We build, lease and repair small bench machines for dispensing and inspection. Each needs one short powered axis: a linear stage, delivered with its motor fitted.

1. Usable stroke: 100 mm, run horizontally. No holding is needed with the power off.
2. Thrust: 700 N either way at feeds up to 35 mm/s, and 1,200 N for moments at a crawl. Top speed is 67 mm/s without process load.
3. Payload: 15 kg, centred and carried level.
4. Motor: the NEMA 23 stepper that we stock, 54 mm long, with a 47.14 mm bolt square, 38.1 mm pilot and 6.35 mm shaft. On our 24 V, 2.8 A drivers it gives 0.5 N m up to 600 rpm and 0.9 N m at a crawl.
5. A lighter version will follow, so the frame should also accept a NEMA 17 motor face.
6. One full motor step moves the load 0.025 mm at most. Lost motion at an unloaded reversal stays under 0.1 mm.
7. Whole stage within 300 x 65 x 80 mm and 2 kg. The load face is at most 65 mm above the table.
8. Our flat tables have two rows of M4 screws, 30 mm apart. Our tooling bolts down with four M4 screws on a 30 mm square. We may add limit switches later.
9. Life: 300 km of travel at 700 N. Our technicians grease the stage and change motors in the field, without a press.
10. Indoors, dry, 10 to 35 °C, behind our own guards.
11. Volume: 1,500 a year. Price matters a good deal: we want a plain, lower-middle product, but repairs are at our cost.

The maker should be a general precision machining firm with milling, turning, grinding and sheet metal work, and with regular suppliers of castings, profiles, mouldings, surface treatment and motion components.

**Design reasoning**

**What the loads ask**

1. The 15 kg payload puts only 147 N on the guide. The thrust matters more: it acts at the load face, above the screw, and tries to pitch the slide. It also loads the screw's supports, with 700 N in work and 1,200 N for moments.

**Turning 0.5 N m into 700 N**

2. I choose a rolled ball screw, 12 mm with 4 mm lead, driven directly. At 90% efficiency for screw and bearings together, 700 N needs 700 x 4 / (2π x 0.9) = 495 N mm, and the motor gives 500. The peak needs 849 of 900 N mm.
   - A 5 mm lead needs 619 N mm, which is too much.
   - A 2 mm lead needs 2,010 rpm for 67 mm/s, too fast for this stepper. The 4 mm lead needs about 1,000 rpm.

   One 1.8 degree step moves 4 / 200 = 0.02 mm.

**Keeping the load face low**

3. One miniature 12 mm profile rail with a long carriage guides the slide. Even two 12 mm round rods, simply supported at their ends 197 mm apart, would sag about 0.05 mm under the payload, more than two motor steps. Two profile rails would cost more and need setting parallel, for a load that one carries easily.

4. The rail lies sunk in a channel of the bed, on a seat 13 mm above the table. On top of the same 25 mm bed, it would raise the load face from 57.5 to 69.5 mm, over the limit.

5. The screw runs above the rail. The carriage top is at 26 mm; 5 mm of block and the nut's 12 mm radius put the axis at 43 mm. The motor's case then clears the table by 14.8 mm.

6. The load face is 14.5 mm above the axis, so 700 N pitches the carriage with 10.2 N m. Taken over two thirds of its 32.4 mm steel body, that is about 470 N at each end, or 806 N at peak, against a rating of 3.72 kN. The supplier must confirm the moment rating.

**Two thin bearings for two directions of thrust**

7. A single deep groove 608 bearing would see about half its static rating at 700 N, where a quarter is usual. An angular contact pair in the end plate would do, and would fit the length limit, but it is 14 mm wide, makes that plate about 7 mm thicker and needs a second precision bearing. I split the work instead:
   - Toward the end plate, a 708A angular contact bearing takes the thrust and the radial load.
   - Toward the motor, the screw's shoulder pushes the coupling face on face against an NTA-411 needle thrust bearing in the motor plate.

8. A lock ring behind the 708A preloads both. At 0.6 N m it gives about 150 N. The aluminium bed outgrows the screw, which costs an estimated 5 to 7 N a kelvin, so a stage set at 20 °C keeps 45 to 75 N at 35 °C. The motor's heat comes on top: with the bed at 41 °C there may be none left, so its warming is still to be worked out.

9. Up to 700 N the motor takes none of the screw's thrust. Its rotor is clamped 0.4 mm off the floor of its front bearing seat and floats on its wave washer. At 1,200 N the end plate springs by about 0.38 mm, and more as its joint opens. That may use up the float, so the plate must be stiffer or the float larger. The coupling is rigid because it must carry thrust, so pilot and dowels have to align the motor with the screw.

**Plates held only at their feet**

10. The bed leaves room for plate screws only below the channel, 33 mm under the thrust. Each plate has two M5 screws and two 3 mm dowels. Tilting about the plate's lower edge, each screw takes 1,200 x 42.5 / 9.5 / 2 = 2.7 kN at peak, against about 5.9 kN of preload at 5 N m.

11. Both plates are 8 mm 6061-T6. The end plate's foot, with 24 mm between and beside its counterbores, sees 1,200 x 33 / (24 x 8² / 6) = 155 MPa of 276 at peak. At 700 N it sees 90 MPa, some 1.5 million times in 300 km; fatigue at the counterbores has yet to be calculated. Its top is at 57.2 mm, so tooling may overhang it.

**Material and process at 1,500 a year**

12. The bed is extruded 6063-T6. About 296 m or 460 kg a year justifies a die, which forms the channel, nut slots and screw ports together.

13. Plates and nut block are milled 6061-T6, as casting tools would not pay and the bores need machining anyway. The coupling is turned 6061-T6, the lock ring turned free-cutting steel.

14. Bought: rail and carriage, screw and nut with ends machined to order, bearings, motor, screws, pins and square nuts.

**Making**

- Bed: saw; mill ends and rail seat in one holding; drill, ream and tap; anodise.
- Plates: mill outline, bores and holes in one holding; turn over for the far side. Thread the end plate for the lock ring. Anodise.
- Nut block: mill and drill all other faces first, then bore for the nut, because other holes cross that bore.
- Coupling: turn both bores in one chucking, recess, then slit.
- Lock ring: turn bearing face and thread in one chucking, then broach.

**Assembly and service**

1. Slide ten square nuts into the slots. Push the rail against its shoulder and screw it down. Run on the carriage.
2. Press in the key pin, seat the block and drive its four screws. The nut will cover two of them.
3. Enter screw and nut from the motor end. Tighten the two set screws.
4. Clamp the coupling hard against the screw's shoulder.
5. Fit the end plate, its bearing and the end screw.
6. Grease the thrust bearing into its recesses and fit the motor plate.
7. Enter the motor with a 0.4 mm feeler under its flange. Set the lock ring, tighten the second clamp screw, draw the feeler and drive the motor screws.

To change a motor, back off the lock ring, release one clamp screw and four motor screws, then repeat step 7. The end screw's head fills 1.5 of the ring's 1.8 mm depth, so the 14 mm hexagon bit must be hollow. That bit is a service tool, not a piece of the stage, and the technicians need one. Nut, carriage, screw and rail are greased in place, the needles through the motor plate with the motor off. The four motor leads do not move.

**Check against the brief**

1. Stroke: met, 113.2 mm between hard stops, leaving 6.6 mm at each end.
2. Thrust and speed: to be tested. The torque margin is about 1% at 700 N, or 7 N of thrust, on an assumed efficiency and before the carriage's drag. If that takes more, the buyer must be asked for a stronger motor. For 1,200 N the end plate and its joint must first be made stiffer.
3. Payload: met, 147 N against the guide's 3.72 kN. The carriage's moment rating, which the thrust calls on, is still to be confirmed.
4. Motor: met for bolts, pilot, shaft and length. That the stocked motor's rotor can float by 0.4 mm on its wave washer is to be tested.
5. NEMA 17: met for the face. Its two lower screws must go in before the plate is fitted, because their heads overlap the bed by 0.25 mm. A 5 mm shaft still needs another coupling bore and a sleeve in the thrust bearing.
6. Step: met, 0.02 mm. Lost motion: nut play of 0.05 mm at most, to be tested.
7. Size: met, 267 x 56.4 x 71.2 mm without the loose leads, load face at 57.5 mm. Mass: about 1.75 kg, to be weighed.
8. Interfaces: met. Flank slots and M4 holes in the block take switches and a flag.
9. Life: to be tested. The needles last an estimated 95 million turns with the plate tilted, or 380 km; sums for the tilted end bearing, for the carriage under its moment and for the end plate's fatigue are missing. Service: no press is needed, but a motor change needs the hollow bit, which is still to be made.
10. Environment: met for dry, guarded use; screw and rail are open. Preload at 35 °C, with the motor hot, is to be tested.
11. Price: not costed; quotes are needed before release.

Weak spots that remain:

- The frame springs by an estimated 0.22 mm at 700 N toward the end plate and 0.15 mm toward the motor.
- Above about 840 N a plate's joint starts to open. At 1,200 N the tilted end bearing runs on the edge of its track, even if only for moments, so the end plate and its joint must be made stiffer.
- The rigid coupling may load the motor's front bearing with up to 130 N radially, which its maker must confirm. The springing frame may load the nut sideways with up to 80 N, about 11% of the thrust, where 5% is usual; stiffer plates must bring that down.
- The end plate has only 1.2 mm of wall above the lock ring's thread.
- The stops have no buffers, and the nut can jam on the coupling after an over-run. Buffers must be added in the 6.6 mm at each end.
- The motor stands 13.7 mm above the load face, so tooling cannot overhang it.

design.py (build123d, millimetres) builds the pieces and their assembly, and ends with product, the parts list, where each made piece names the folder of its shop programs. Its other words: bodies: what moves as one, the first standing still; joins: how the copies of a body hold; joints: a tree, each at 0 in the pose drawn; stops: copies that meet at the end of a range; couples: gears, screws, belts and cables; cables: drawn only; order: each copy with the way it comes from, and how far; show: about six seconds of the product at work; carries: the load of its use; yearly: how many are made in a year; spec: the ratings, loads, sizes and flows of such a product; drives: what moves each axis; tools: tool points with their payload; unit: two parts of one bought reducer or screw. Part 1 of 2:

FILE: design.py
"""Single-rail ball screw stage: 12 x 4 screw, miniature 12 guide, NEMA 23 stepper, 100 mm nominal stroke."""

import math

from build123d import *


# x runs from the end plate's inner face toward the motor; z rises from the bed's underside.
AXIS_Z = 43  # screw and motor axis
BLOCK_X = 81.5  # middle of the block, at travel 0
EDGE = 0.3  # broken edges and hole mouths
LEAD_IN = 0.5  # chamfer of seats and pilots
DRILL_POINT = 140
BALL_PLAY = 0.02  # between a ball and its track

# Metric threads: pitch, tap drill, clearance hole; ISO 4762 heads: diameter, height
PITCH = {2: 0.4, 3: 0.5, 4: 0.7, 5: 0.8, 6: 1}
TAP_DRILL = {3: 2.5, 4: 3.3, 5: 4.2, 6: 5}
CLEAR = {2: 2.2, 3: 3.4, 5: 5.3}
HEAD = {3: (5.5, 3), 4: (7, 4), 5: (8.5, 5)}
PAN_HEAD = {2: (4, 1.6), 3: (5.6, 2.4)}  # ISO 7045
HEX_KEY = {3: 2.5, 4: 3, 5: 4}
TAP_RUN_OUT = 3  # pitches drilled past a blind thread

# ISO 2338 pins, and their holes
PIN_D, PIN_PRESS_D, PIN_SLIP_D, PIN_DRILL = 3, 2.98, 3.02, 2.8
REAM_RUN_OUT = 1  # drilled past a blind reamed hole

# Bed
BED_L, BED_W, BED_H = 197, 42, 25
BED_R, BED_FILLET = 1, 0.4
CHANNEL_W = 29
CHANNEL_Z = 15  # floor of the channel
RELIEF_W, RELIEF_H = 19, 1  # keeps the middle of the underside off the host's table
SLOT_MOUTH, SLOT_LIP = 4.5, 1.5
SLOT_W, SLOT_H = 7.4, 3.6  # room for an M4 square nut
FOOT_SLOT_Y, FLANK_SLOT_Z = 15, 18.5
SEAT_Z, SEAT_PLAY = 13, 0.4  # milled rail seat; the rail bears on its datum shoulder at -y, and all the play lies at +y
PORT_Y, PORT_Z, PORT_THREAD = 10, 10, 15  # screw ports, tapped M5 at both ends
DOWEL_Y, DOWEL_Z, DOWEL_L, DOWEL_DEPTH = 17.5, 8, 12, 5  # two dowels in each plate set it on the screw's axis
RAIL_THREAD = 7.5  # depth of the M3 threads under the rail

# Square nuts M4, as they lie in their slots
SQUARE_W, SQUARE_H = 7, 3.2
FOOT_NUTS_X = (3.8, 11.2, 18.8)
FLANK_NUTS_X = (*FOOT_NUTS_X, 29)

# Plates
PLATE_T = 8
END_W, END_H = 42, 57
MOUNT_W, MOUNT_H, MOUNT_R = 56, 71, 4
PLATE_LIFT = 0.2  # the bed stands on the host's table and the plates stay off it
PLATE_SINK_D, PLATE_SINK = 9, 5.2  # counterbores of the M5 plate screws
PLATE_SCREW_L = 16
BEARING_SEAT_D = 22.01  # 708A bearing, H7: its outer ring slides as the preload is set
RING_D, RING_PITCH, RING_T, RING_KEY = 26, 0.5, 1.8, 14  # lock ring behind that outer ring, flush with the outer face
RING_THREAD, RING_POCKET = 2.3, 3.3  # depths of its thread in the plate, and of the thread's run-out
NEMA23_PITCH, NEMA23_PILOT, NEMA23_PILOT_H = 47.14, 38.1, 1.6  # NEMA 23 face
PILOT_SEAT_D, PILOT_SEAT = 38.2, 1.7  # recess for the NEMA 23 pilot; the NEMA 17 pilot, 2 high, reaches past it into its own seat
NEMA17_PITCH, NEMA17_SEAT_D = 31, 22.1  # NEMA 17 face, for the smaller motor
NEMA17_SEAT, SHAFT_HOLE_D = 2.1, 7  # depth of that seat, and the shaft's way through the web behind the thrust bearing
MOUTH_D, MOUTH_DEPTH = 22.1, 2  # the coupling's end turns in this recess
NEMA17_SINK_D, NEMA17_SINK = 6, 3.5  # counterbores for M3
MOTOR_SCREW_L = 12

# Nut block
BLOCK_L, BLOCK_W, BLOCK_H = 60, 42, 32
LOAD_PITCH, LOAD_THREAD = 30, 8  # four M4 for the load
ACCESS_D = 7  # key holes down to the carriage screws
BLOCK_FLOOR = 3  # under those screws' heads
REGISTER_H, REGISTER_PLAY = 0.5, 0.4  # shallow groove; the carriage bears on its datum shoulder at -y, and all the play lies at +y
FLAG_PITCH, FLAG_THREAD = 16, 6  # two M4 in each flank, for a switch flag
LOCK_X = 22  # M5 set screws of the ball nut, from the block's middle
KEY_X, KEY_L = 26, 6  # pin that clocks the nut as it enters its bore
LOCK_SCREW_L, BLOCK_SCREW_L = 8, 6
NUT_BORE_D, NUT_BORE_L = 24, 34.5  # H7, from the motor side
PASSAGE_D = 15

# Miniature 12 profile rail with a long carriage
RAIL_L, RAIL_W, RAIL_H = 192, 12, 8
RAIL_PITCH, RAIL_HOLES = 25, 8
RAIL_HOLE_D, RAIL_SINK_D, RAIL_SINK, RAIL_SCREW_L = 3.5, 6, 4.5, 10
CARRIAGE_W, CARRIAGE_L, CARRIAGE_TOP, CARRIAGE_GAP = 27, 32.4, 13, 3  # steel body
CARRIAGE_PITCH, CARRIAGE_THREAD, CARRIAGE_PLAY = 20, 3.5, 0.3  # MGN12H pattern, M3
GUIDE_BALL_D, GUIDE_BALLS = 2.38, 31  # balls in each of two circuits
TRACK_Y, TRACK_Z, TRACK_R = 6.15, 5.5, 1.21  # loaded row; gothic arches are drawn as one arc
TURN_R, RETURN_D, TUBE_D = 2.3, 2.5, 3.4  # ball return
CAP_T, CAP_INSET, CAP_CORNER, CARRIAGE_CORNER = 5.5, 0.3, 0.8, 0.2  # end caps
SEAL_T, SEAL_PRESS = 1, 0.2  # seal plates, whose lips press on the rail
CAP_SCREW_Y, CAP_SCREW_Z, CAP_SCREW_L, CAP_THREAD = 7.5, 10.3, 10, 4.2
WIRE_D, WIRE_Y, WIRE_HOOK = 0.5, 4.7, 3.5  # ball retaining wire
OIL_HOLE_D, OIL_HOLE_Z = 1.5, 10.3  # takes a grease needle at either end of the carriage
NEEDLE_HOLE_D = 0.7  # in the seal plate, which closes round the needle and keeps chips out

# Rolled ball screw 12 x 4, right hand
SCREW_D, SCREW_CORE, LEAD = 12, 9.8, 4
GROOVE_R, GROOVE_ARC, SHOULDER_R = 1.28, 70, 0.45  # the gothic arch is drawn as one arc
SEAM_R, SEAM_DEPTH = 0.4, 0.1  # furrow that rolling leaves along the crest
NECK_D, NECK_L = 10, 3  # turned shoulder at the end bearing
JOURNAL_D, END_JOURNAL_L, DRIVE_JOURNAL_L = 7.99, 6.5, 9.5  # 8 g6; the end journal is shorter than its bearing
END_SCREW_L, END_THREAD = 12, 14  # M6 that clamps the bearing's inner ring against the shoulder
END_HEAD_D, END_HEAD_H, END_KEY = 10, 1.5, 3  # its extra low head
NUT_D, NUT_L, NUT_BORE = 23.98, 34, 12.6  # the 24 g6 body of a 1204 nut, ordered without its flange
NUT_BALL_D, NUT_BALLS = 2.5, 16  # balls in each circuit
CIRCUITS, FIRST_CIRCUIT_Z, FIRST_CIRCUIT_ANGLE = 3, 11, 90  # one turn each
CROSSING = 90  # a ball crosses the crest within this angle
DEFLECTOR_L, DEFLECTOR_W, DEFLECTOR_SKEW = 13, 4.6, 22
WIPER_D, WIPER_T, WIPER_PLAY = 17, 3.5, 0.06
WIPER_SCREW_L, WIPER_SCREW_TIP = 3, 1
DIMPLE_D, CONE_TIP = 5, 1.25  # 90 degree seats of the set screws, and the flat on an ISO 4027 point
DIMPLE_OFFSET = 0.25  # toward the motor, so that the cones wedge the nut against its shoulder
GREASE_HOLE_D = 2  # through each seat: an M5 nipple in place of either set screw greases the balls
KEYWAY_W, KEYWAY_DEPTH = 3.1, 1.5  # along the nut's underside

# Clamp coupling
COUPLING_D, COUPLING_L, COUPLING_IN_PLATE = 20, 25, 1.5
SCREW_BORE, SHAFT_BORE = 8, 6.35
SLIT_W, SLIT_PAST = 0.8, 6  # the long slit runs on past the bore to this radius
CROSS_SLIT_W = 1
CLAMP_OFFSET, CLAMP_PITCH, CLAMP_SEAT, CLAMP_SINK_D, CLAMP_SCREW_L = 6.5, 13, 3.2, 6, 8
SLIT_ANGLE = 48  # from +y toward +z, at travel 0

# NTA-411 needle thrust bearing between two TRA-411 washers, on the motor's 1/4 inch shaft
THRUST_BORE, THRUST_D, THRUST_WASHER_T, THRUST_CAGE_W, THRUST_CAGE_T = 6.4, 17.45, 0.8, 2, 1.4
NEEDLE_D, NEEDLE_L, NEEDLES = 1.98, 3, 10
THRUST_SEAT_D, THRUST_IN_COUPLING = 18, 1.5  # it lies in a recess of the coupling's end and a pocket of the motor plate

# Shielded ball bearings: 608 deep groove in the motor, 708A angular contact in the end plate
BEARING_BORE, BEARING_D, BEARING_W = 8, 22, 7
INNER_RING_D, OUTER_RING_BORE, SHIELD_D, SHIELD_T = 12.1, 17.9, 19.2, 0.3
SHIELD_FACE_D, SHIELD_FACE_W = 15.4, 1.8  # raised band between the shield's rolled rim and its inner lip
BEARING_BALL_D, BEARING_BALLS, ANGULAR_BALLS = 3.97, 7, 9
HIGH_INNER_D, HIGH_OUTER_BORE, LOW_OUTER_BORE = 13.4, 16.6, 18.9  # shoulders of the 708A's tracks
SHIELD_ROOM = 1.2  # those shoulders end this far from the faces

# NEMA 23 stepper; its z = 0 is the flange's face
MOTOR_W, MOTOR_R, FLANGE_T, FLANGE_HOLE = 56.4, 4, 5, 5.1
FRONT_L, STACK_L, REAR_L = 11, 32, 11
NOTCH, NOTCH_R, NOTCH_EDGE_R = 9.8, 5, 1.2  # corner notches for the screw heads
TIE_X, TIE_Y, TIE_POCKET_W, TIE_POCKET = 25, 16, 6, 2.5  # tie screws, and the pockets of their heads
TIE_HOLE, TIE_L = 3.2, 50
SHAFT_D, SHAFT_L, SHAFT_FLAT, SHAFT_FLAT_L = 6.34, 21, 0.5, 15
ROTOR_SEAT_D, FRONT_BEARING_Z, REAR_BEARING_Z = 10, -8, -51
HUB_D, CAP_ROOM, CAP_ROOM_AF = 27, 6.5, 50  # inside of the caps
STATOR_BORE, AIR_GAP, YOKE_AF = 30, 0.1, 47
POLES, POLE_W, POLE_TEETH, SHOE_T, SHOE_ANGLE = 8, 5, 6, 2, 39
ROTOR_TEETH, TOOTH_GAP, TOOTH_DEPTH = 50, 1, 0.8
CORE_L, MAGNET_D, MAGNET_T = 14.5, 26, 2
LINER_T, COIL_T = 0.5, 3.5
WAVE_D, WAVE_BORE, WAVE_T, WAVE_H = 21.6, 17.8, 0.3, 1.2
ROTOR_FLOAT = 0.4  # the coupling holds the rotor this far back from the floor of its front seat
GROMMET_W, GROMMET_H, GROMMET_NECK, GROMMET_HOLE, GROMMET_DROP = 11, 4, 7, 4.4, 4
LEAD_D = 1.6

# Ratings: 0.5 N m up to 600 rpm and 0.9 N m at a crawl, through the lead at 90%; 1,000 rpm at most; payload centred and carried level
THRUST, PEAK_THRUST, TOP_SPEED, PAYLOAD_KG = 700, 1200, 67, 15

# Places that follow from the sizes
BLOCK_Z = SEAT_Z + CARRIAGE_TOP - REGISTER_H
BORE_Z = AXIS_Z - BLOCK_Z
SEAT_W, SEAT_Y = RAIL_W + SEAT_PLAY, SEAT_PLAY / 2
REGISTER_W, REGISTER_Y = CARRIAGE_W + REGISTER_PLAY, REGISTER_PLAY / 2
RAIL_SCREWS_X = [BED_L / 2 + (i - (RAIL_HOLES - 1) / 2) * RAIL_PITCH for i in range(RAIL_HOLES)]
PORTS = [(side * PORT_Y, PORT_Z) for side in (-1, 1)]
DOWELS = [(side * DOWEL_Y, DOWEL_Z) for side in (-1, 1)]
BEARING_X = RING_T - PLATE_T
SCREW_X = BEARING_X + BEARING_W
COUPLING_X = BED_L + COUPLING_IN_PLATE - COUPLING_L
THREAD_L = COUPLING_X - SCREW_X
THRUST_X = COUPLING_X + COUPLING_L - THRUST_IN_COUPLING
THRUST_POCKET = THRUST_X + 2 * THRUST_WASHER_T + THRUST_CAGE_W - BED_L
NUT_X = BLOCK_X + BLOCK_L / 2 - NUT_BORE_L
LOCK_TIP_Y = (NUT_D - DIMPLE_D + CONE_TIP) / 2 + DIMPLE_OFFSET
MOTOR_X = BED_L + PLATE_T
MOTOR_L = FRONT_L + STACK_L + REAR_L
GROMMET_Z = -FRONT_L - STACK_L - GROMMET_DROP
TIES = [(a * TIE_X, b * TIE_Y) for a in (-1, 1) for b in (-1, 1)]
STACK_Z = -FRONT_L - STACK_L / 2
SHOE_R = STATOR_BORE / 2 + SHOE_T
RACE_R = (BEARING_BORE + BEARING_D) / 4
CLAMPS_Z = [(COUPLING_L + side * CLAMP_PITCH) / 2 for side in (-1, 1)]
BALL_CIRCLE_R = (SCREW_CORE + NUT_BALL_D) / 2 + BALL_PLAY
CIRCUIT_STEP = LEAD * (1 + 1 / CIRCUITS)
TRAVEL = [SCREW_X + BLOCK_L / 2 - BLOCK_X, COUPLING_X - NUT_X - NUT_L]

UP = (Align.CENTER, Align.CENTER, Align.MIN)
DOWN = (Align.CENTER, Align.CENTER, Align.MAX)


def square(pitch, centre=(0, 0)):
    """The corners of a square hole pattern."""
    return [(centre[0] + a * pitch / 2, centre[1] + b * pitch / 2) for a, b in ((-1, -1), (1, -1), (1, 1), (-1, 1))]


def polar(radius, angle, z):
    return Vector(radius * math.cos(math.radians(angle)), radius * math.sin(math.radians(angle)), z)


def facing(origin, normal):
    """A place whose z is the outward normal of a face."""
    return Plane(origin, z_dir=normal).location


def drilled_depth(size, thread):
    return thread + TAP_RUN_OUT * PITCH[size]


def hole(*steps, mouth=EDGE, point=False):
    """The room of a hole that runs down from z = 0 through steps of (diameter, depth), with a chamfered mouth."""
    outline, top = [(0, 0), (steps[0][0] / 2 + mouth, 0)], mouth
    for d, depth in steps:
        outline += [(d / 2, -top), (d / 2, -depth)]
        top = depth
    tip = d / 2 / math.tan(math.radians(DRILL_POINT / 2)) if point else 0
    with BuildPart(mode=Mode.PRIVATE) as room:
        with BuildSketch(Plane.XZ):
            Polygon(*dict.fromkeys(outline), (0, -depth - tip), align=None)
        revolve(axis=Axis.Z)
    return room.part


def tapped(size, thread):
    """The room of a blind tapped hole."""
    return hole((size, thread), (TAP_DRILL[size], drilled_depth(size, thread)), mouth=EDGE / 2, point=True)


# ---------------------------------------------------------------- made pieces


def bed_section():
    """The extruded section, with y across and z up."""
    slots = [Location((side * FOOT_SLOT_Y, 0)) for side in (-1, 1)]
    slots += [Location((side * BED_W / 2, FLANK_SLOT_Z), side * 90) for side in (-1, 1)]
    foot = (Align.CENTER, Align.MIN)
    with BuildSketch() as section:
        RectangleRounded(BED_W, BED_H, BED_R, align=foot)
        rounded = section.vertices()
        with Locations((0, CHANNEL_Z)):
            Rectangle(CHANNEL_W, BED_H, align=foot, mode=Mode.SUBTRACT)
        Trapezoid(RELIEF_W + RELIEF_H, RELIEF_H, 45, align=foot, mode=Mode.SUBTRACT)
        with Locations(*slots):
            Rectangle(SLOT_MOUTH, SLOT_LIP, align=foot, mode=Mode.SUBTRACT)
            with Locations((0, SLOT_LIP)):
                Rectangle(SLOT_W, SLOT_H, align=foot, mode=Mode.SUBTRACT)
        fillet([v for v in section.vertices() if min(v.distance_to(r) for r in rounded) > 0.01], BED_FILLET)
        with Locations(*PORTS):
            Circle(TAP_DRILL[5] / 2, mode=Mode.SUBTRACT)
    return section.sketch


def make_bed():
    section = Plane.YZ * bed_section()
    rail_thread = tapped(3, RAIL_THREAD)
    port_thread = hole((5, PORT_THREAD), mouth=EDGE / 2)
    dowel_hole = hole((PIN_SLIP_D, DOWEL_DEPTH), (PIN_DRILL, DOWEL_DEPTH + REAM_RUN_OUT), point=True)
    with BuildPart() as bed:
        extrude(section, amount=BED_L, dir=(1, 0, 0))
        with Locations((BED_L / 2, SEAT_Y, SEAT_Z)):
            Box(BED_L, SEAT_W, BED_H, align=UP, mode=Mode.SUBTRACT)
        with Locations(*[(x, 0, SEAT_Z) for x in RAIL_SCREWS_X]):
            add(rail_thread, mode=Mode.SUBTRACT)
        for x, way in ((0, -1), (BED_L, 1)):
            with Locations(*[facing((x, y, z), (way, 0, 0)) for y, z in PORTS]):
                add(port_thread, mode=Mode.SUBTRACT)
            with Locations(*[facing((x, y, z), (way, 0, 0)) for y, z in DOWELS]):
                add(dowel_hole, mode=Mode.SUBTRACT)
    return bed.part


def make_end_plate():
    """Lies on its outer face; y is the height above the bed's underside."""
    pocket = hole((RING_D, RING_THREAD), (RING_D - RING_PITCH, RING_POCKET), mouth=0)
    seat = hole((BEARING_SEAT_D, PLATE_T - RING_POCKET))
    screw_hole = hole((PLATE_SINK_D, PLATE_SINK), (CLEAR[5], PLATE_T))
    dowel_hole = hole((PIN_PRESS_D, PLATE_T))
    with BuildPart() as plate:
        with BuildSketch(), Locations((0, PLATE_LIFT)):
            Rectangle(END_W, END_H, align=(Align.CENTER, Align.MIN))
        extrude(amount=PLATE_T)
        chamfer(plate.edges().filter_by(Plane.XY), EDGE)
        with Locations(facing((0, AXIS_Z, 0), (0, 0, -1))):
            add(pocket, mode=Mode.SUBTRACT)
        with Locations(facing((0, AXIS_Z, RING_POCKET), (0, 0, -1))):
            add(seat, mode=Mode.SUBTRACT)
        with Locations(*[facing((x, y, 0), (0, 0, -1)) for x, y in PORTS]):
            add(screw_hole, mode=Mode.SUBTRACT)
        with Locations(*[facing((x, y, 0), (0, 0, -1)) for x, y in DOWELS]):
            add(dowel_hole, mode=Mode.SUBTRACT)
    return plate.part


def make_lock_ring():
    """Its upper face backs the end bearing's outer ring, and sets the preload; a hexagon bit turns it."""
    with BuildPart() as ring:
        Cylinder(RING_D / 2, RING_T, align=UP)
        chamfer(ring.edges().sort_by(Axis.Z)[-1], EDGE)
        with BuildSketch():
            RegularPolygon(RING_KEY / 2, 6, major_radius=False)
        extrude(amount=RING_T, mode=Mode.SUBTRACT)
    return ring.part


def make_motor_plate():
    """Lies on the face that meets the bed; y is the height above the bed's underside."""
    pilot_seat = hole((PILOT_SEAT_D, PILOT_SEAT), (NEMA17_SEAT_D, NEMA17_SEAT), mouth=LEAD_IN)
    shaft_hole = hole((SHAFT_HOLE_D, PLATE_T))
    coupling_room = hole((MOUTH_D, MOUTH_DEPTH), mouth=0)
    thrust_seat = hole((THRUST_SEAT_D, THRUST_POCKET - MOUTH_DEPTH))
    motor_thread = hole((4, PLATE_T), mouth=EDGE / 2)
    small_motor_hole = hole((NEMA17_SINK_D, NEMA17_SINK), (CLEAR[3], PLATE_T), mouth=0)
    screw_hole = hole((PLATE_SINK_D, PLATE_SINK), (CLEAR[5], PLATE_T))
    dowel_hole = hole((PIN_PRESS_D, PLATE_T))
    with BuildPart() as plate:
        with BuildSketch(), Locations((0, PLATE_LIFT)):
            RectangleRounded(MOUNT_W, MOUNT_H, MOUNT_R, align=(Align.CENTER, Align.MIN))
        extrude(amount=PLATE_T)
        chamfer(plate.edges().filter_by(Plane.XY), EDGE)
        with Locations((0, AXIS_Z, PLATE_T)):
            add(pilot_seat, mode=Mode.SUBTRACT)
            with GridLocations(NEMA23_PITCH, NEMA23_PITCH, 2, 2):
                add(motor_thread, mode=Mode.SUBTRACT)
        with Locations((0, AXIS_Z, PLATE_T - NEMA17_SEAT)):
            add(shaft_hole, mode=Mode.SUBTRACT)
        with Locations(facing((0, AXIS_Z, 0), (0, 0, -1))):
            add(coupling_room, mode=Mode.SUBTRACT)
        with Locations(facing((0, AXIS_Z, MOUTH_DEPTH), (0, 0, -1))):
            add(thrust_seat, mode=Mode.SUBTRACT)
        with Locations(*[(x, y, PLATE_T) for x, y in PORTS]):
            add(screw_hole, mode=Mode.SUBTRACT)
        with Locations(*[(x, y, PLATE_T) for x, y in DOWELS]):
            add(dowel_hole, mode=Mode.SUBTRACT)
        with Locations(*[facing((x, y, 0), (0, 0, -1)) for x, y in square(NEMA17_PITCH, (0, AXIS_Z))]):
            add(small_motor_hole, mode=Mode.SUBTRACT)
    return plate.part


def make_nut_block():
    """The origin is the middle of the underside."""
    bore = hole((NUT_BORE_D, NUT_BORE_L), (PASSAGE_D, BLOCK_L), mouth=LEAD_IN)
    access = hole((ACCESS_D, BLOCK_H - REGISTER_H - BLOCK_FLOOR), (CLEAR[3], BLOCK_H), mouth=0)
    load_thread, flag_thread = tapped(4, LOAD_THREAD), tapped(4, FLAG_THREAD)
    lock_thread = hole((5, BLOCK_W / 2), mouth=EDGE / 2)
    key_hole = hole((PIN_PRESS_D, KEY_L))
    with BuildPart() as block:
        Box(BLOCK_L, BLOCK_W, BLOCK_H, align=UP)
        chamfer(block.edges().filter_by(Plane.XY), EDGE)
        with Locations((0, REGISTER_Y, 0)):
            Box(BLOCK_L, REGISTER_W, REGISTER_H, align=UP, mode=Mode.SUBTRACT)
        with Locations(facing((BLOCK_L / 2, 0, BORE_Z), (1, 0, 0))):
            add(bore, mode=Mode.SUBTRACT)
        with Locations(facing((KEY_X, 0, REGISTER_H), (0, 0, -1))):
            add(key_hole, mode=Mode.SUBTRACT)
        with Locations((0, 0, BLOCK_H)):
            with GridLocations(CARRIAGE_PITCH, CARRIAGE_PITCH, 2, 2):
                add(access, mode=Mode.SUBTRACT)
            with GridLocations(LOAD_PITCH, LOAD_PITCH, 2, 2):
                add(load_thread, mode=Mode.SUBTRACT)
        for side in (-1, 1):
            y, out = side * BLOCK_W / 2, (0, side, 0)
            with Locations(*[facing((0, y, (BLOCK_H + way * FLAG_PITCH) / 2), out) for way in (-1, 1)]):
                add(flag_thread, mode=Mode.SUBTRACT)
            with Locations(facing((LOCK_X, y, BORE_Z), out)):
                add(lock_thread, mode=Mode.SUBTRACT)
    return block.part


def make_coupling():
    """Stands on the screw's end. The long slit opens toward +x, and the clamp screws enter from +y."""
    r = COUPLING_D / 2
    screw_bore = hole((SCREW_BORE, (COUPLING_L + CROSS_SLIT_W) / 2))
    shaft_bore = hole((SHAFT_BORE, COUPLING_L))
    thrust_seat = hole((THRUST_SEAT_D, THRUST_IN_COUPLING))
    clamp_hole = hole((CLAMP_SINK_D, r - CLAMP_SEAT), (CLEAR[3], r), (3, 2 * r), mouth=0)
    with BuildPart() as coupling:
        Cylinder(r, COUPLING_L, align=UP)
        chamfer(coupling.edges().filter_by(GeomType.CIRCLE), LEAD_IN)
        with Locations(facing((0, 0, 0), (0, 0, -1))):
            add(screw_bore, mode=Mode.SUBTRACT)
        with Locations((0, 0, COUPLING_L)):
            add(thrust_seat, mode=Mode.SUBTRACT)
        with Locations((0, 0, COUPLING_L - THRUST_IN_COUPLING)):
            add(shaft_bore, mode=Mode.SUBTRACT)
        with Locations(*[facing((CLAMP_OFFSET, r, z), (0, 1, 0)) for z in CLAMPS_Z]):
            add(clamp_hole, mode=Mode.SUBTRACT)
        with Locations((-SLIT_PAST, 0, 0)):
            Box(COUPLING_D, SLIT_W, COUPLING_L, align=(Align.MIN, Align.CENTER, Align.MIN), mode=Mode.SUBTRACT)
        with Locations((0, 0, COUPLING_L / 2)):  # parts the two jaws, so that each closes on its own shaft
            Box(2 * COUPLING_D, COUPLING_D, CROSS_SLIT_W, align=(Align.CENTER, Align.MIN, Align.CENTER), mode=Mode.SUBTRACT)
    return coupling.part


# ---------------------------------------------------------------- ball screw and nut


def helical_turn(section):
    """One turn of a groove whose section is given as (radius, height) and which starts on +x at z = 0."""
    return Solid.sweep(Plane.XZ * section.face(), Wire([Edge.make_helix(LEAD, LEAD, BALL_CIRCLE_R)]), is_frenet=True)


def make_ball_screw():
    """z = 0 is the shoulder at the end bearing."""
    r, root = SCREW_D / 2, SCREW_CORE / 2
    flank = polar(GROOVE_R, 180 - GROOVE_ARC, 0) + Vector(root + GROOVE_R, 0)
    with BuildSketch() as groove:
        with BuildLine():
            floor = ThreePointArc((flank.X, -flank.Y), (root, 0), flank)
            shoulders = [JernArc(floor @ end, (floor % end) * way, SHOULDER_R, way * (GROOVE_ARC - 5)) @ 1 for end, way in ((0, -1), (1, 1))]
            Polyline(shoulders[0], *[(r + 1, top.Y) for top in shoulders], shoulders[1])
        make_face()
    with BuildSketch() as seam, Locations((r - SEAM_DEPTH + SEAM_R, LEAD / 2)):
        Circle(SEAM_R)
    turns = [helical_turn(groove.sketch), helical_turn(seam.sketch)]
    end_thread = tapped(6, END_THREAD)
    with BuildPart() as screw:
        with Locations((0, 0, NECK_L)):
            Cylinder(r, THREAD_L - NECK_L, align=UP, rotation=(0, 0, 90))
        chamfer(screw.edges().filter_by(GeomType.CIRCLE), LEAD_IN)
        for turn in turns:
            with Locations(*[(0, 0, i * LEAD) for i in range(-1, math.ceil(THREAD_L / LEAD) + 1)]):
                add(turn, mode=Mode.SUBTRACT)
        Cylinder(NECK_D / 2, NECK_L, align=UP)
        Cylinder(JOURNAL_D / 2, END_JOURNAL_L, align=DOWN)
        with Locations((0, 0, THREAD_L)):
            Cylinder(JOURNAL_D / 2, DRIVE_JOURNAL_L, align=UP)
        ends = screw.edges().filter_by(GeomType.CIRCLE).sort_by(Axis.Z)
        chamfer([ends[0], ends[-1]], LEAD_IN)
        with Locations(facing((0, 0, -END_JOURNAL_L), (0, 0, -1))):
            add(end_thread, mode=Mode.SUBTRACT)
    return screw.part


def crossing_path():
    """The balls' way as a deflector on +x lifts them over the crest and back one lead."""
    lift, points = (SCREW_D + NUT_BALL_D) / 2 + 0.1 - BALL_CIRCLE_R, []
    for t in [i / 12 for i in range(13)]:
        angle, back = CROSSING * (t - 0.5), t**3 * (10 - 15 * t + 6 * t * t)
        points.append(polar(BALL_CIRCLE_R + lift * math.sin(math.pi * t) ** 2, angle, LEAD * (angle / 360 + 0.5 - back)))
    return Edge.make_spline(points)


def circuit_path():
    """The closed way of one circuit: the loaded part of a turn, then the crossing."""
    angles = [CROSSING / 2 + (360 - CROSSING) * i / 18 for i in range(19)]
    return Wire([Edge.make_spline([polar(BALL_CIRCLE_R, a, LEAD * (a / 360 - 0.5)) for a in angles]), crossing_path()])


def on_groove(z):
    """A place on the nut's axis whose x points at the groove."""
    return Pos(0, 0, z) * Rot(0, 0, FIRST_CIRCUIT_ANGLE + 360 * ((z - FIRST_CIRCUIT_Z) / LEAD - 0.5))


def circuit_places():
    """Each circuit's deflector, in the nut, over a crest."""
    return [on_groove(FIRST_CIRCUIT_Z + i * CIRCUIT_STEP) * Rot(0, 0, 180) for i in range(CIRCUITS)]


def crossing_channel():
    """The crossing, led on along the groove at both ends until it is clear of the deflector."""
    run_in = [polar(BALL_CIRCLE_R, a, LEAD * (a / 360 + 0.5)) for a in (-CROSSING / 2 - 45, -CROSSING / 2 - 30, -CROSSING / 2 - 15)]
    middle = crossing_path()
    path = Edge.make_spline([*run_in, *(middle @ (i / 8) for i in range(9)), *(Vector(p.X, -p.Y, -p.Z) for p in reversed(run_in))])
    return Solid.sweep(Face(Wire.make_circle(GROOVE_R + 0.05, Plane(path @ 0, z_dir=path % 0))), Wire([path]))


def deflector_window():
    with BuildPart() as window:
        with BuildSketch(Plane.YZ):
            SlotOverall(DEFLECTOR_L, DEFLECTOR_W, rotation=-DEFLECTOR_SKEW)
        extrude(amount=NUT_D)
    return window.part


def make_ball_nut():
    """z = 0 is the end that seats in the block; the set screws enter along x, and the keyway lies at -y."""
    with BuildSketch() as groove:
        with Locations((BALL_CIRCLE_R, 0)):
            Circle(GROOVE_R)
    turn, window = helical_turn(groove.sketch), deflector_window()
    wiper_thread = hole((2, NUT_D / 2), mouth=0)
    set_screw_seat = hole((GREASE_HOLE_D, NUT_D / 2), mouth=(DIMPLE_D - GREASE_HOLE_D) / 2)
    with BuildPart() as nut:
        Cylinder(NUT_D / 2, NUT_L, align=UP)
        chamfer(nut.edges().filter_by(GeomType.CIRCLE), LEAD_IN)
        Cylinder(NUT_BORE / 2, NUT_L, align=UP, mode=Mode.SUBTRACT)
        with Locations((0, 0, 0), (0, 0, NUT_L - WIPER_T)):
            Cylinder(WIPER_D / 2, WIPER_T, align=UP, mode=Mode.SUBTRACT)
        with Locations(*[on_groove(z) for z in range(1 - LEAD, NUT_L, LEAD)]):
            add(turn, mode=Mode.SUBTRACT)
        with Locations(*circuit_places()):
            add(window, mode=Mode.SUBTRACT)
        with Locations(*[facing((side * NUT_D / 2, 0, BLOCK_X + LOCK_X + DIMPLE_OFFSET - NUT_X), (side, 0, 0)) for side in (-1, 1)]):
            add(set_screw_seat, mode=Mode.SUBTRACT)
        with Locations((0, -NUT_D / 2, 0)):
            Box(KEYWAY_W, 2 * KEYWAY_DEPTH, NUT_L, align=UP, mode=Mode.SUBTRACT)
        with Locations(*[facing((0, NUT_D / 2, z), (0, 1, 0)) for z in (WIPER_T / 2, NUT_L - WIPER_T / 2)]):
            add(wiper_thread, mode=Mode.SUBTRACT)
    return nut.part


def make_deflector():
    window, channel = deflector_window(), crossing_channel()
    with BuildPart() as deflector:
        Cylinder(NUT_D / 2 - EDGE, DEFLECTOR_L, rotation=(0, 0, 180))
        Cylinder(NUT_BORE / 2, DEFLECTOR_L, rotation=(0, 0, 180), mode=Mode.SUBTRACT)
        add(window, mode=Mode.INTERSECT)
        add(channel, mode=Mode.SUBTRACT)
    return deflector.part


def make_wiper():
    """Its lip runs in the screw's groove."""
    with BuildSketch() as lip, Locations((BALL_CIRCLE_R, 0)):
        Circle(GROOVE_R - WIPER_PLAY)
    turn = helical_turn(lip.sketch)
    with BuildPart() as room:
        Cylinder(SCREW_D / 2 + WIPER_PLAY, WIPER_T, align=UP, rotation=(0, 0, 90))
        with Locations(*[(0, 0, i * LEAD) for i in (-1, 0, 1)]):
            add(turn, mode=Mode.SUBTRACT)
    with BuildPart() as wiper:
        Cylinder(WIPER_D / 2, WIPER_T, align=UP)
        add(room.part, mode=Mode.SUBTRACT)
    return wiper.part


def ball_train(path, count, d):
    """Balls spread evenly round a closed way."""
    with BuildPart() as balls, Locations(*[path @ (i / count) for i in range(count)]):
        Sphere(d / 2)
    return balls.part


def make_nut_balls():
    return ball_train(circuit_path(), NUT_BALLS, NUT_BALL_D)


# ---------------------------------------------------------------- profile rail and carriage; z = 0 is the rail's underside


def rail_section(play=0.0, tracks=True):
    """The rail's section, grown by the play that a piece keeps from it."""
    with BuildSketch() as section:
        with Locations((0, -play)):
            Rectangle(RAIL_W + 2 * play, RAIL_H + 2 * play, align=(Align.CENTER, Align.MIN))
        chamfer(section.vertices(), EDGE)
        if tracks:
            with Locations((-TRACK_Y, TRACK_Z), (TRACK_Y, TRACK_Z)):
                Circle(TRACK_R - play, mode=Mode.SUBTRACT)
        if not play:  # room for the retaining wires
            with Locations((-TRACK_Y, TRACK_Z), (TRACK_Y, TRACK_Z)):
                Rectangle(2 * (TRACK_Y - WIRE_Y + WIRE_D), 1.5 * WIRE_D, mode=Mode.SUBTRACT)
    return section.sketch


def carriage_section(inset, corner, rail):
    """The outline of the carriage's body or of a piece on its end, round the rail."""
    with BuildSketch() as section:
        with Locations((0, (CARRIAGE_TOP + CARRIAGE_GAP) / 2)):
            Rectangle(CARRIAGE_W - 2 * inset, CARRIAGE_TOP - CARRIAGE_GAP - 2 * inset)
        chamfer(section.vertices(), corner)
        add(rail, mode=Mode.SUBTRACT)
    return section.sketch


def both_sides(y, z):
    return Locations((-y, z), (y, z))


def make_rail():
    section = Plane.YZ * rail_section()
    with BuildPart() as rail:
        extrude(section, amount=RAIL_L / 2, both=True)
        with Locations((0, 0, RAIL_H)), GridLocations(RAIL_PITCH, 1, RAIL_HOLES, 1):
            CounterBoreHole(RAIL_HOLE_D / 2, RAIL_SINK_D / 2, RAIL_SINK)
    return rail.part


def make_carriage():
    outline = carriage_section(0, CARRIAGE_CORNER, rail_section(CARRIAGE_PLAY, tracks=False))
    cap_thread = hole((2, CAP_THREAD), mouth=0)
    with BuildPart() as carriage:
        with BuildSketch(Plane.YZ):
            add(outline)
            with both_sides(TRACK_Y, TRACK_Z):
                Circle(TRACK_R, mode=Mode.SUBTRACT)
            with both_sides(TRACK_Y + 2 * TURN_R, TRACK_Z):
                Circle(TUBE_D / 2, mode=Mode.SUBTRACT)
            with Locations((0, CARRIAGE_TOP)):  # the load bears on two lands
                Rectangle(RAIL_W, 2 * EDGE, mode=Mode.SUBTRACT)
        extrude(amount=CARRIAGE_L / 2, both=True)
        with Locations((0, 0, CARRIAGE_TOP)), GridLocations(CARRIAGE_PITCH, CARRIAGE_PITCH, 2, 2):
            Cylinder(3 / 2, CARRIAGE_THREAD, align=DOWN, mode=Mode.SUBTRACT)
        with Locations(*[facing((end * CARRIAGE_L / 2, side * CAP_SCREW_Y, CAP_SCREW_Z), (end, 0, 0)) for end in (-1, 1) for side in (-1, 1)]):
            add(cap_thread, mode=Mode.SUBTRACT)
    return carriage.part


def make_return_tube():
    with BuildPart() as tube:
        with BuildSketch(Plane.YZ):
            Circle(TUBE_D / 2)
            Circle(RETURN_D / 2, mode=Mode.SUBTRACT)
        extrude(amount=CARRIAGE_L / 2, both=True)
    return tube.part


def make_carriage_cap():
    """x = 0 lies on the body's end; two half-round turns lead the balls into the return tubes."""
    outline = carriage_section(CAP_INSET, CAP_CORNER, rail_section(CARRIAGE_PLAY, tracks=False))
    with BuildPart() as cap:
        with BuildSketch(Plane.YZ):
            add(outline)
            with both_sides(CAP_SCREW_Y, CAP_SCREW_Z):
                Circle(CLEAR[2] / 2, mode=Mode.SUBTRACT)
            with Locations((0, OIL_HOLE_Z)):
                Circle(OIL_HOLE_D / 2, mode=Mode.SUBTRACT)
        extrude(amount=CAP_T)
        with Locations((0, 0, OIL_HOLE_Z)):  # leads the grease down onto the rail, inside the seals
            Box(OIL_HOLE_D, OIL_HOLE_D / 2, OIL_HOLE_Z - RAIL_H, align=(Align.MIN, Align.CENTER, Align.MAX), mode=Mode.SUBTRACT)
        with Locations(*[(0, side * (TRACK_Y + TURN_R), TRACK_Z) for side in (-1, 1)]):
            Torus(TURN_R, RETURN_D / 2, rotation=(0, 0, 180), mode=Mode.SUBTRACT)
        with Locations((CAP_T, 0, TRACK_Z)):  # takes the hooks of the retaining wires
            Box(2 * WIRE_D, 2 * (WIRE_Y + WIRE_HOOK), WIRE_D, mode=Mode.SUBTRACT)
    return cap.part


def make_carriage_seal():
    outline = carriage_section(CAP_INSET, CAP_CORNER, rail_section(-SEAL_PRESS))
    with BuildPart() as seal:
        with BuildSketch(Plane.YZ):
            add(outline)
            with both_sides(CAP_SCREW_Y, CAP_SCREW_Z):
                Circle(CLEAR[2] / 2, mode=Mode.SUBTRACT)
            with Locations((0, OIL_HOLE_Z)):
                Circle(NEEDLE_HOLE_D / 2, mode=Mode.SUBTRACT)
        extrude(amount=SEAL_T)
    return seal.part


def make_retaining_wire():
    x = CARRIAGE_L / 2 + CAP_T - WIRE_D / 2
    with BuildPart() as wire:
        with BuildLine() as path:
            FilletPolyline((-x, WIRE_HOOK), (-x, 0), (x, 0), (x, WIRE_HOOK), radius=WIRE_D)
        with BuildSketch(Plane((-x, WIRE_HOOK, 0), z_dir=(0, 1, 0))):
            Circle(WIRE_D / 2)
        sweep(path=path.line)
    return wire.part


def make_guide_balls():
    return ball_train(SlotCenterToCenter(CARRIAGE_L, 2 * TURN_R).wire(), GUIDE_BALLS, GUIDE_BALL_D)


# ---------------------------------------------------------------- bearings, standing on z = 0


def make_outer_ring(angular=False):
    """With both shields. An angular contact ring has its high shoulder below the balls, and is relieved above them."""
    with BuildPart() as ring:
        with BuildSketch(Plane.XZ) as section:
            with Locations((OUTER_RING_BORE / 2, 0)):
                Rectangle((BEARING_D - OUTER_RING_BORE) / 2, BEARING_W, align=Align.MIN)
            chamfer(section.vertices().group_by(Axis.X)[-1], EDGE)
            if angular:
                with Locations((HIGH_OUTER_BORE / 2, SHIELD_ROOM)):
                    Rectangle((LOW_OUTER_BORE - HIGH_OUTER_BORE) / 2, BEARING_W / 2 - SHIELD_ROOM, align=Align.MIN)
                with Locations((0, BEARING_W / 2)):
                    Rectangle(LOW_OUTER_BORE / 2, BEARING_W / 2 - SHIELD_ROOM, align=Align.MIN, mode=Mode.SUBTRACT)
            with Locations((RACE_R, BEARING_W / 2)):
                Circle(BEARING_BALL_D / 2 + BALL_PLAY, mode=Mode.SUBTRACT)
            with Locations((0, 0), (0, BEARING_W)):
                Rectangle(SHIELD_D, 4 * SHIELD_T, mode=Mode.SUBTRACT)
            for face, inward in ((0, 1), (BEARING_W, -1)):
                with Locations(((INNER_RING_D + OUTER_RING_BORE) / 4 + 0.1, face + inward * 2.5 * SHIELD_T)):
                    Rectangle((OUTER_RING_BORE - INNER_RING_D) / 2, SHIELD_T)
                with Locations((SHIELD_D / 2 - SHIELD_T / 2, face + inward * 1.5 * SHIELD_T)):
                    Circle(SHIELD_T)
                with Locations((SHIELD_FACE_D / 2, face + inward * 1.75 * SHIELD_T)):
                    SlotOverall(SHIELD_FACE_W, 2 * SHIELD_T)
        revolve(axis=Axis.Z)
    return ring.part


def make_inner_ring(angular=False):
    """An angular contact ring has its high shoulder above the balls."""
    with BuildPart() as ring:
        with BuildSketch(Plane.XZ) as section:
            with Locations((BEARING_BORE / 2, 0)):
                Rectangle((INNER_RING_D - BEARING_BORE) / 2, BEARING_W, align=Align.MIN)
            chamfer(section.vertices().group_by(Axis.X)[0], EDGE)
            if angular:
                with Locations((BEARING_BORE / 2, BEARING_W / 2)):
                    Rectangle((HIGH_INNER_D - BEARING_BORE) / 2, BEARING_W / 2 - SHIELD_ROOM, align=Align.MIN)
            with Locations((RACE_R, BEARING_W / 2)):
                Circle(BEARING_BALL_D / 2 + BALL_PLAY, mode=Mode.SUBTRACT)
        revolve(axis=Axis.Z)
    return ring.part


def make_ball_cage(balls=BEARING_BALLS):
    """The balls in their ribbon cage."""
    with BuildPart() as cage:
        with BuildSketch(Plane.XZ), Locations((RACE_R, BEARING_W / 2)):
            Rectangle(BEARING_BALL_D / 3, 2 * SHIELD_T)
        revolve(axis=Axis.Z)
        with Locations((0, 0, BEARING_W / 2)), PolarLocations(RACE_R, balls, start_angle=25):
            Sphere(BEARING_BALL_D / 2)
    return cage.part


def make_thrust_washer():
    """TRA-411, hardened: a track of the needles."""
    with BuildPart() as washer:
        Cylinder(THRUST_D / 2, THRUST_WASHER_T, align=UP)
        Hole(THRUST_BORE / 2)
    return washer.part


def make_needle_cage():
    """NTA-411: the needles in their cage."""
    with BuildPart() as cage, Locations((0, 0, THRUST_CAGE_W / 2)):
        Cylinder(THRUST_D / 2, THRUST_CAGE_T)
        Hole(THRUST_BORE / 2)
        with PolarLocations((THRUST_BORE + THRUST_D) / 4, NEEDLES):
            Cylinder(NEEDLE_D / 2, NEEDLE_L, rotation=(0, 90, 0))
    return cage.part


# ---------------------------------------------------------------- stepper motor; the shaft points to +z, the leads leave at -y


def motor_section(tie_hole):
    """The outline of stack and caps, with notched corners and the holes of the tie screws."""
    with BuildSketch() as section:
        Rectangle(MOTOR_W, MOTOR_W)
        with GridLocations(MOTOR_W, MOTOR_W, 2, 2):
            RectangleRounded(2 * NOTCH, 2 * NOTCH, NOTCH_R, mode=Mode.SUBTRACT)
        fillet([v for v in section.vertices() if max(abs(v.X), abs(v.Y)) > MOTOR_W / 2 - 0.01], NOTCH_EDGE_R)
        with Locations(*TIES):
            Circle(tie_hole / 2, mode=Mode.SUBTRACT)
    return section.sketch


def octagon(across, mode=Mode.ADD):
    return RegularPolygon(across / 2, POLES, major_radius=False, rotation=180 / POLES, mode=mode)


def make_front_cap():
    section = Plane.XY.offset(-FRONT_L) * motor_section(TIE_HOLE)
    with BuildPart() as cap:
        extrude(section, amount=FRONT_L - FLANGE_T, dir=(0, 0, 1))
        with BuildSketch():
            RectangleRounded(MOTOR_W, MOTOR_W, MOTOR_R)
            with GridLocations(NEMA23_PITCH, NEMA23_PITCH, 2, 2):
                Circle(FLANGE_HOLE / 2, mode=Mode.SUBTRACT)
            with Locations(*TIES):
                Circle(TIE_HOLE / 2, mode=Mode.SUBTRACT)
        extrude(amount=-FLANGE_T)
        with BuildSketch(), Locations(*[(math.copysign(MOTOR_W / 2, x), y) for x, y in TIES]):  # pockets of the tie screws' heads
            SlotCenterToCenter(MOTOR_W - 2 * TIE_X, TIE_POCKET_W)
        extrude(amount=-TIE_POCKET, mode=Mode.SUBTRACT)
        Cylinder(NEMA23_PILOT / 2, NEMA23_PILOT_H, align=UP)
        chamfer(cap.edges().group_by(Axis.Z)[-1], EDGE)
        with BuildSketch(Plane.XY.offset(-FRONT_L)):  # room for the coil ends
            octagon(CAP_ROOM_AF)
        extrude(amount=CAP_ROOM, mode=Mode.SUBTRACT)
        with Locations((0, 0, FRONT_BEARING_Z)):
            Cylinder(HUB_D / 2, BEARING_W, align=UP)
            Cylinder(BEARING_D / 2, BEARING_W + ROTOR_FLOAT, align=UP, mode=Mode.SUBTRACT)
            Cylinder(INNER_RING_D / 2 + 1, BEARING_W + ROTOR_FLOAT + LEAD_IN, align=UP, mode=Mode.SUBTRACT)
            Cylinder(BEARING_BORE / 2 + LEAD_IN, FRONT_L, align=UP, mode=Mode.SUBTRACT)
    return cap.part


def make_rear_cap():
    section = Plane.XY.offset(-MOTOR_L) * motor_section(3)
    with BuildPart() as cap:
        extrude(section, amount=REAR_L, dir=(0, 0, 1))
        with BuildSketch(Plane.XY.offset(REAR_L - MOTOR_L)):  # room for the coil ends and leads
            octagon(CAP_ROOM_AF)
        extrude(amount=-CAP_ROOM - LEAD_D, mode=Mode.SUBTRACT)
        with Locations((0, 0, REAR_BEARING_Z - WAVE_H)):
            Cylinder(HUB_D / 2, BEARING_W + WAVE_H, align=UP)
            Cylinder(BEARING_D / 2, BEARING_W + WAVE_H, align=UP, mode=Mode.SUBTRACT)
        with Locations((0, -MOTOR_W / 2, REAR_L - MOTOR_L)):  # notch of the grommet
            Box(GROMMET_NECK, (MOTOR_W - CAP_ROOM_AF) / 2, GROMMET_DROP + GROMMET_NECK / 2, align=(Align.CENTER, Align.MIN, Align.MAX), mode=Mode.SUBTRACT)
    return cap.part


def make_grommet():
    """The origin is the middle of its hole, on the motor's side."""
    with BuildPart() as grommet:
        with BuildSketch(Plane.XZ):
            Circle(GROMMET_W / 2)
            Rectangle(GROMMET_W, GROMMET_W, align=(Align.CENTER, Align.MIN))
            with Locations((0, GROMMET_DROP)):
                Rectangle(GROMMET_W, GROMMET_W, align=(Align.CENTER, Align.MIN), mode=Mode.SUBTRACT)
        extrude(amount=GROMMET_H)
        with Locations((0, 0, GROMMET_DROP)):
            Box(GROMMET_NECK, (MOTOR_W - CAP_ROOM_AF) / 2, GROMMET_DROP + GROMMET_NECK / 2, align=(Align.CENTER, Align.MIN, Align.MAX))
        Cylinder(GROMMET_HOLE / 2, GROMMET_W, rotation=(90, 0, 0), mode=Mode.SUBTRACT)
    return grommet.part

def make_stator():
    """The lamination stack, about its middle."""
    outline, tooth = motor_section(TIE_HOLE), 360 / ROTOR_TEETH
    with BuildSketch() as pole:
        Circle(SHOE_R)
        Polygon((0, 0), polar(YOKE_AF, -SHOE_ANGLE / 2, 0), polar(YOKE_AF, SHOE_ANGLE / 2, 0), align=None, mode=Mode.INTERSECT)
        Rectangle(YOKE_AF / 2 + 1, POLE_W, align=(Align.MIN, Align.CENTER))
        Circle(STATOR_BORE / 2, mode=Mode.SUBTRACT)
        with PolarLocations(STATOR_BORE / 2, POLE_TEETH - 1, -tooth * (POLE_TEETH - 2) / 2, tooth * (POLE_TEETH - 1)):
            Rectangle(2 * TOOTH_DEPTH, TOOTH_GAP, mode=Mode.SUBTRACT)
    with BuildPart() as stator:
        with BuildSketch():
            add(outline)
            octagon(YOKE_AF, Mode.SUBTRACT)
            with PolarLocations(0, POLES):
                add(pole.sketch)
        extrude(amount=STACK_L / 2, both=True)
    return stator.part


def pole_sleeve(inside, outside):
    """A band round the pole on +x, between two distances from its iron."""
    with BuildSketch(Plane.YZ.offset(SHOE_R + LINER_T)) as band:
        RectangleRounded(POLE_W + 2 * outside, STACK_L + 2 * outside, outside)
        if inside:
            RectangleRounded(POLE_W + 2 * inside, STACK_L + 2 * inside, inside, mode=Mode.SUBTRACT)
        else:
            Rectangle(POLE_W, STACK_L, mode=Mode.SUBTRACT)
    return band.sketch


def make_insulator():
    """One of two halves that are pushed into the stack from its ends."""
    liner = pole_sleeve(0, LINER_T)
    with BuildPart() as former:
        extrude(liner, amount=YOKE_AF / 2 - SHOE_R - LINER_T, dir=(1, 0, 0))
        with Locations((SHOE_R + LINER_T, 0, STACK_L / 2)):  # keeps the coil's end off the rotor
            Box(2 * LINER_T, POLE_W + 2 * COIL_T, LINER_T + COIL_T, align=(Align.MAX, Align.CENTER, Align.MIN))
        split(bisect_by=Plane.XY.offset(LINER_T))
    with BuildPart() as insulator:
        with BuildSketch(Plane.XY.offset(STACK_L / 2)):
            octagon(YOKE_AF + 2 * LINER_T)
            octagon(YOKE_AF - 2 * LINER_T, Mode.SUBTRACT)
        extrude(amount=COIL_T / 2)
        with PolarLocations(0, POLES):
            add(former.part)
    return insulator.part


def make_coil():
    winding = pole_sleeve(LINER_T, LINER_T + COIL_T)
    with BuildPart() as coil:
        extrude(winding, amount=YOKE_AF / 2 - SHOE_R - 2 * LINER_T, dir=(1, 0, 0))
    return coil.part


def make_motor_shaft():
    with BuildPart() as shaft:
        for d, low, high in ((BEARING_BORE, REAR_BEARING_Z, 0), (ROTOR_SEAT_D, REAR_BEARING_Z + BEARING_W, FRONT_BEARING_Z), (SHAFT_D, 0, SHAFT_L)):
            with Locations((0, 0, low)):
                Cylinder(d / 2, high - low, align=UP)
        ends = shaft.edges().filter_by(GeomType.CIRCLE).sort_by(Axis.Z)
        chamfer([ends[0], ends[-1]], LEAD_IN)
        with Locations((SHAFT_D / 2 - SHAFT_FLAT, 0, SHAFT_L)):
            Box(SHAFT_D, SHAFT_D, SHAFT_FLAT_L, align=(Align.MIN, Align.CENTER, Align.MAX), mode=Mode.SUBTRACT)
    return shaft.part


def make_rotor_core():
    r = STATOR_BORE / 2 - AIR_GAP
    with BuildPart() as core:
        with BuildSketch():
            Circle(r)
            Circle(ROTOR_SEAT_D / 2, mode=Mode.SUBTRACT)
            with PolarLocations(r, ROTOR_TEETH):
                Rectangle(2 * TOOTH_DEPTH, TOOTH_GAP, mode=Mode.SUBTRACT)
        extrude(amount=CORE_L)
    return core.part


def make_rotor_magnet():
    with BuildPart() as magnet:
        Cylinder(MAGNET_D / 2, MAGNET_T)
        Hole(ROTOR_SEAT_D / 2)
    return magnet.part


def make_wave_washer():
    """Drawn at its working height."""
    rise = (WAVE_H - WAVE_T) / 2
    rims = [Edge.make_spline([polar(d / 2, a, rise + rise * math.cos(math.radians(3 * a))) for a in range(0, 360, 10)], periodic=True) for d in (WAVE_BORE, WAVE_D)]
    with BuildPart() as washer:
        extrude(Face.make_surface_from_curves(*rims), amount=WAVE_T, dir=(0, 0, 1))
    return washer.part


# ---------------------------------------------------------------- standard parts


def make_cap_screw(size, length):
    """ISO 4762"""
    d, high = HEAD[size]
    with BuildPart() as screw:
        Cylinder(d / 2, high, align=UP)
        chamfer(screw.edges().sort_by(Axis.Z)[-1], size / 10)
        Cylinder(size / 2, length, align=DOWN)
        chamfer(screw.edges().sort_by(Axis.Z)[0], 0.12 * size)
        with BuildSketch(Plane.XY.offset(high)):
            RegularPolygon(HEX_KEY[size] / 2, 6, major_radius=False)
        extrude(amount=-0.55 * high, mode=Mode.SUBTRACT)
    return screw.part


def make_end_screw():
    """M6 with an extra low head and a hexagon socket."""
    with BuildPart() as screw:
        Cylinder(END_HEAD_D / 2, END_HEAD_H, align=UP)
        chamfer(screw.edges().sort_by(Axis.Z)[-1], EDGE)
        Cylinder(6 / 2, END_SCREW_L, align=DOWN)
        chamfer(screw.edges().sort_by(Axis.Z)[0], LEAD_IN)
        with BuildSketch(Plane.XY.offset(END_HEAD_H)):
            RegularPolygon(END_KEY / 2, 6, major_radius=False)
        extrude(amount=-END_KEY, mode=Mode.SUBTRACT)
    return screw.part


def make_pin(length):
    """ISO 2338"""
    with BuildPart() as pin:
        Cylinder(PIN_D / 2, length, align=UP)
        chamfer(pin.edges().filter_by(GeomType.CIRCLE), EDGE)
    return pin.part


def make_set_screw(size, length, tip):
    """ISO 4026 or ISO 4027, by the diameter of the flat at its tip."""
    with BuildPart() as screw:
        Cylinder(size / 2, length, align=DOWN)
        chamfer(screw.edges().sort_by(Axis.Z)[0], (size - tip) / 2)
        with BuildSketch():
            RegularPolygon(size / 4, 6, major_radius=False)
        extrude(amount=-0.6 * size, mode=Mode.SUBTRACT)
    return screw.part


def make_pan_screw(size, length):
    """ISO 7045"""
    d, high = PAN_HEAD[size]
    with BuildPart() as screw:
        Cylinder(d / 2, high, align=UP)
        fillet(screw.edges().sort_by(Axis.Z)[-1], high / 2)
        Cylinder(size / 2, length, align=DOWN)
        with Locations((0, 0, high)):
            for turn in (0, 90):
                Box(d / 2, size / 5, high, rotation=(0, 0, turn), mode=Mode.SUBTRACT)
    return screw.part


def make_square_nut():
    """Bears on z = 0."""
    with BuildPart() as nut:
        Box(SQUARE_W, SQUARE_W, SQUARE_H, align=UP)
        chamfer(nut.edges(), EDGE)
        with Locations(facing((0, 0, 0), (0, 0, -1))):
            CounterSinkHole(4 / 2, 4 / 2 + EDGE, counter_sink_angle=90)
    return nut.part


# ---------------------------------------------------------------- assembly


def across(x, y=0, z=0, turn=0):
    """A place whose z runs toward the motor, with its x turned from +y toward +z."""
    return Plane.YZ.offset(x).location * Pos(y, z) * Rot(0, 0, turn)


def thread(size, start, end, male=False, pitch=None):
    return {"male": male, "d": size, "pitch": pitch or PITCH[size], "from": list(start), "to": list(end)}


def copies(name, count=1):
    return [f"{name}-{i + 1}" for i in range(count)]


GUIDE = "profile rail and carriage miniature 12, long, 192 long, 3.72 kN"
BALL_SCREW = "rolled ball screw and cylindrical nut 12 x 4, C7, thread 170 long, ends machined to order, 7.9 kN"
MOTOR = "NEMA stepper motor 23, 56 x 54, D shaft 6.35, 1.2 N m, 2.8 A, four leads"
BEARING = "angular contact ball bearing 708A-2Z, 8 x 22 x 7, 30 degrees, 3.35 kN, static 1.55 kN"
THRUST_BEARING = "needle thrust bearing NTA-411 with two washers TRA-411, 6.35 x 17.45 x 3.6, 5.1 kN, static 10.8 kN"
BLACK, BLUE = "#1b1b1d anodised aluminium", "#2a62a8 anodised aluminium"


def part_of(unit, material, finish, grams, **more):
    return {"bought": unit, "material": material, "finish": finish, "grams": grams, **more}


def black_screw(standard, size, length):
    return {"bought": f"{standard} M{size}x{length}", "finish": "blackened steel"}


def motor_lead(finish, row, column, *loose):
    """From a coil's end, out through the grommet, then along the table by (point, heading)."""
    x, y, wall = MOTOR_X - GROMMET_Z + row * LEAD_D / 2, column * LEAD_D / 2, AXIS_Z - MOTOR_W / 2
    coil = AXIS_Z - YOKE_AF / 2 + LINER_T + (row > 0) * LEAD_D
    way = [((x, y, coil), (0, 0, -1)), ((x, y, wall - GROMMET_H), (0, 0, -1)), ((x + 10, y, 3 + row), (1, 0, -0.1)), *loose]
    return {"d": LEAD_D, "finish": finish, "through": [["frame", list(point), list(heading)] for point, heading in way]}


SLOT_NUTS = copies("Slot nut", 2 * len(FOOT_NUTS_X) + len(FLANK_NUTS_X))
END_DOWELS, MOUNT_DOWELS = ["Plate dowel-1", "Plate dowel-2"], ["Plate dowel-3", "Plate dowel-4"]
CARRIAGE_PARTS = ["Carriage-1", *copies("Return tube", 2), *copies("Guide ball circuit", 2), *copies("Retaining wire", 2),
                  *copies("Carriage cap", 2), *copies("Carriage seal", 2), *copies("Carriage cap screw", 4)]
NUT_PARTS = ["Ball nut-1", *copies("Deflector", CIRCUITS), *copies("Nut ball circuit", CIRCUITS), *copies("Wiper", 2), *copies("Wiper screw", 2)]
ROTOR_PARTS = ["Motor shaft-1", "Rotor magnet-1", *copies("Rotor core", 2), *copies("Motor bearing inner ring", 2)]
CASE_PARTS = ["Motor front cap-1", "Motor stator-1", "Motor rear cap-1", "Motor grommet-1", "Motor wave washer-1", *copies("Motor insulator", 2),
              *copies("Motor coil", POLES), *copies("Motor tie screw", 4), *copies("Motor bearing outer ring", 2), *copies("Motor bearing balls", 2)]
FROM_END, FROM_MOTOR, FROM_ABOVE = [-1, 0, 0], [1, 0, 0], [0, 0, 1]
CLAMP_WAY = [0, -math.sin(math.radians(SLIT_ANGLE)), math.cos(math.radians(SLIT_ANGLE))]

if __name__ == "__main__":
    on_rail = Pos(BLOCK_X, 0, SEAT_Z)
    carriage_ends = [on_rail * Rot(0, 0, turn) * Pos(CARRIAGE_L / 2, 0, 0) for turn in (0, 180)]
    in_nut = across(NUT_X, z=AXIS_Z)
    in_coupling = across(COUPLING_X, z=AXIS_Z, turn=SLIT_ANGLE)
    end_bearing = across(BEARING_X, z=AXIS_Z)
    in_motor = across(MOTOR_X, z=AXIS_Z) * Rot(0, 180, 0)
    in_stack = in_motor * Pos(0, 0, STACK_Z)
    motor_bearings = [in_motor * Pos(0, 0, z) for z in (FRONT_BEARING_Z, REAR_BEARING_Z)]
    bed_ends = ((0, -1), (BED_L, 1))

    outer_ring, inner_ring, ball_cage = make_outer_ring(), make_inner_ring(), make_ball_cage()
    guide_balls, nut_balls = make_guide_balls(), make_nut_balls()
    tube, cap, seal, wire = make_return_tube(), make_carriage_cap(), make_carriage_seal(), make_retaining_wire()
    deflector, wiper, insulator, coil, core = make_deflector(), make_wiper(), make_insulator(), make_coil(), make_rotor_core()
    square_nut, dowel, thrust_washer = make_square_nut(), make_pin(DOWEL_L), make_thrust_washer()
    rail_screw, block_screw, clamp_screw = (make_cap_screw(3, length) for length in (RAIL_SCREW_L, BLOCK_SCREW_L, CLAMP_SCREW_L))
    plate_screw, motor_screw = make_cap_screw(5, PLATE_SCREW_L), make_cap_screw(4, MOTOR_SCREW_L)
    lock_screw, wiper_screw = make_set_screw(5, LOCK_SCREW_L, CONE_TIP), make_set_screw(2, WIPER_SCREW_L, WIPER_SCREW_TIP)
    cap_screw, tie_screw = make_pan_screw(2, CAP_SCREW_L), make_pan_screw(3, TIE_L)

    assembly = Compound(children=[
        Location() * make_bed(),  # Bed-1
        *[Pos(x, side * FOOT_SLOT_Y, SLOT_LIP) * square_nut for side in (-1, 1) for x in FOOT_NUTS_X],  # Slot nut
        *[Pos(x, BED_W / 2 - SLOT_LIP, FLANK_SLOT_Z - (SLOT_W - SQUARE_W) / 2) * Rot(90, 0, 0) * square_nut for x in FLANK_NUTS_X],  # Slot nut
        across(-PLATE_T) * make_end_plate(),  # End plate-1
        across(BED_L) * make_motor_plate(),  # Motor plate-1
        *[facing((x + way * (PLATE_T - PLATE_SINK), y, z), (way, 0, 0)) * plate_screw for x, way in bed_ends for y, z in PORTS],  # Plate screw
        *[facing((x + way * PLATE_T, y, z), (-way, 0, 0)) * dowel for x, way in bed_ends for y, z in DOWELS],  # Plate dowel
        end_bearing * make_outer_ring(angular=True),  # End bearing outer ring-1
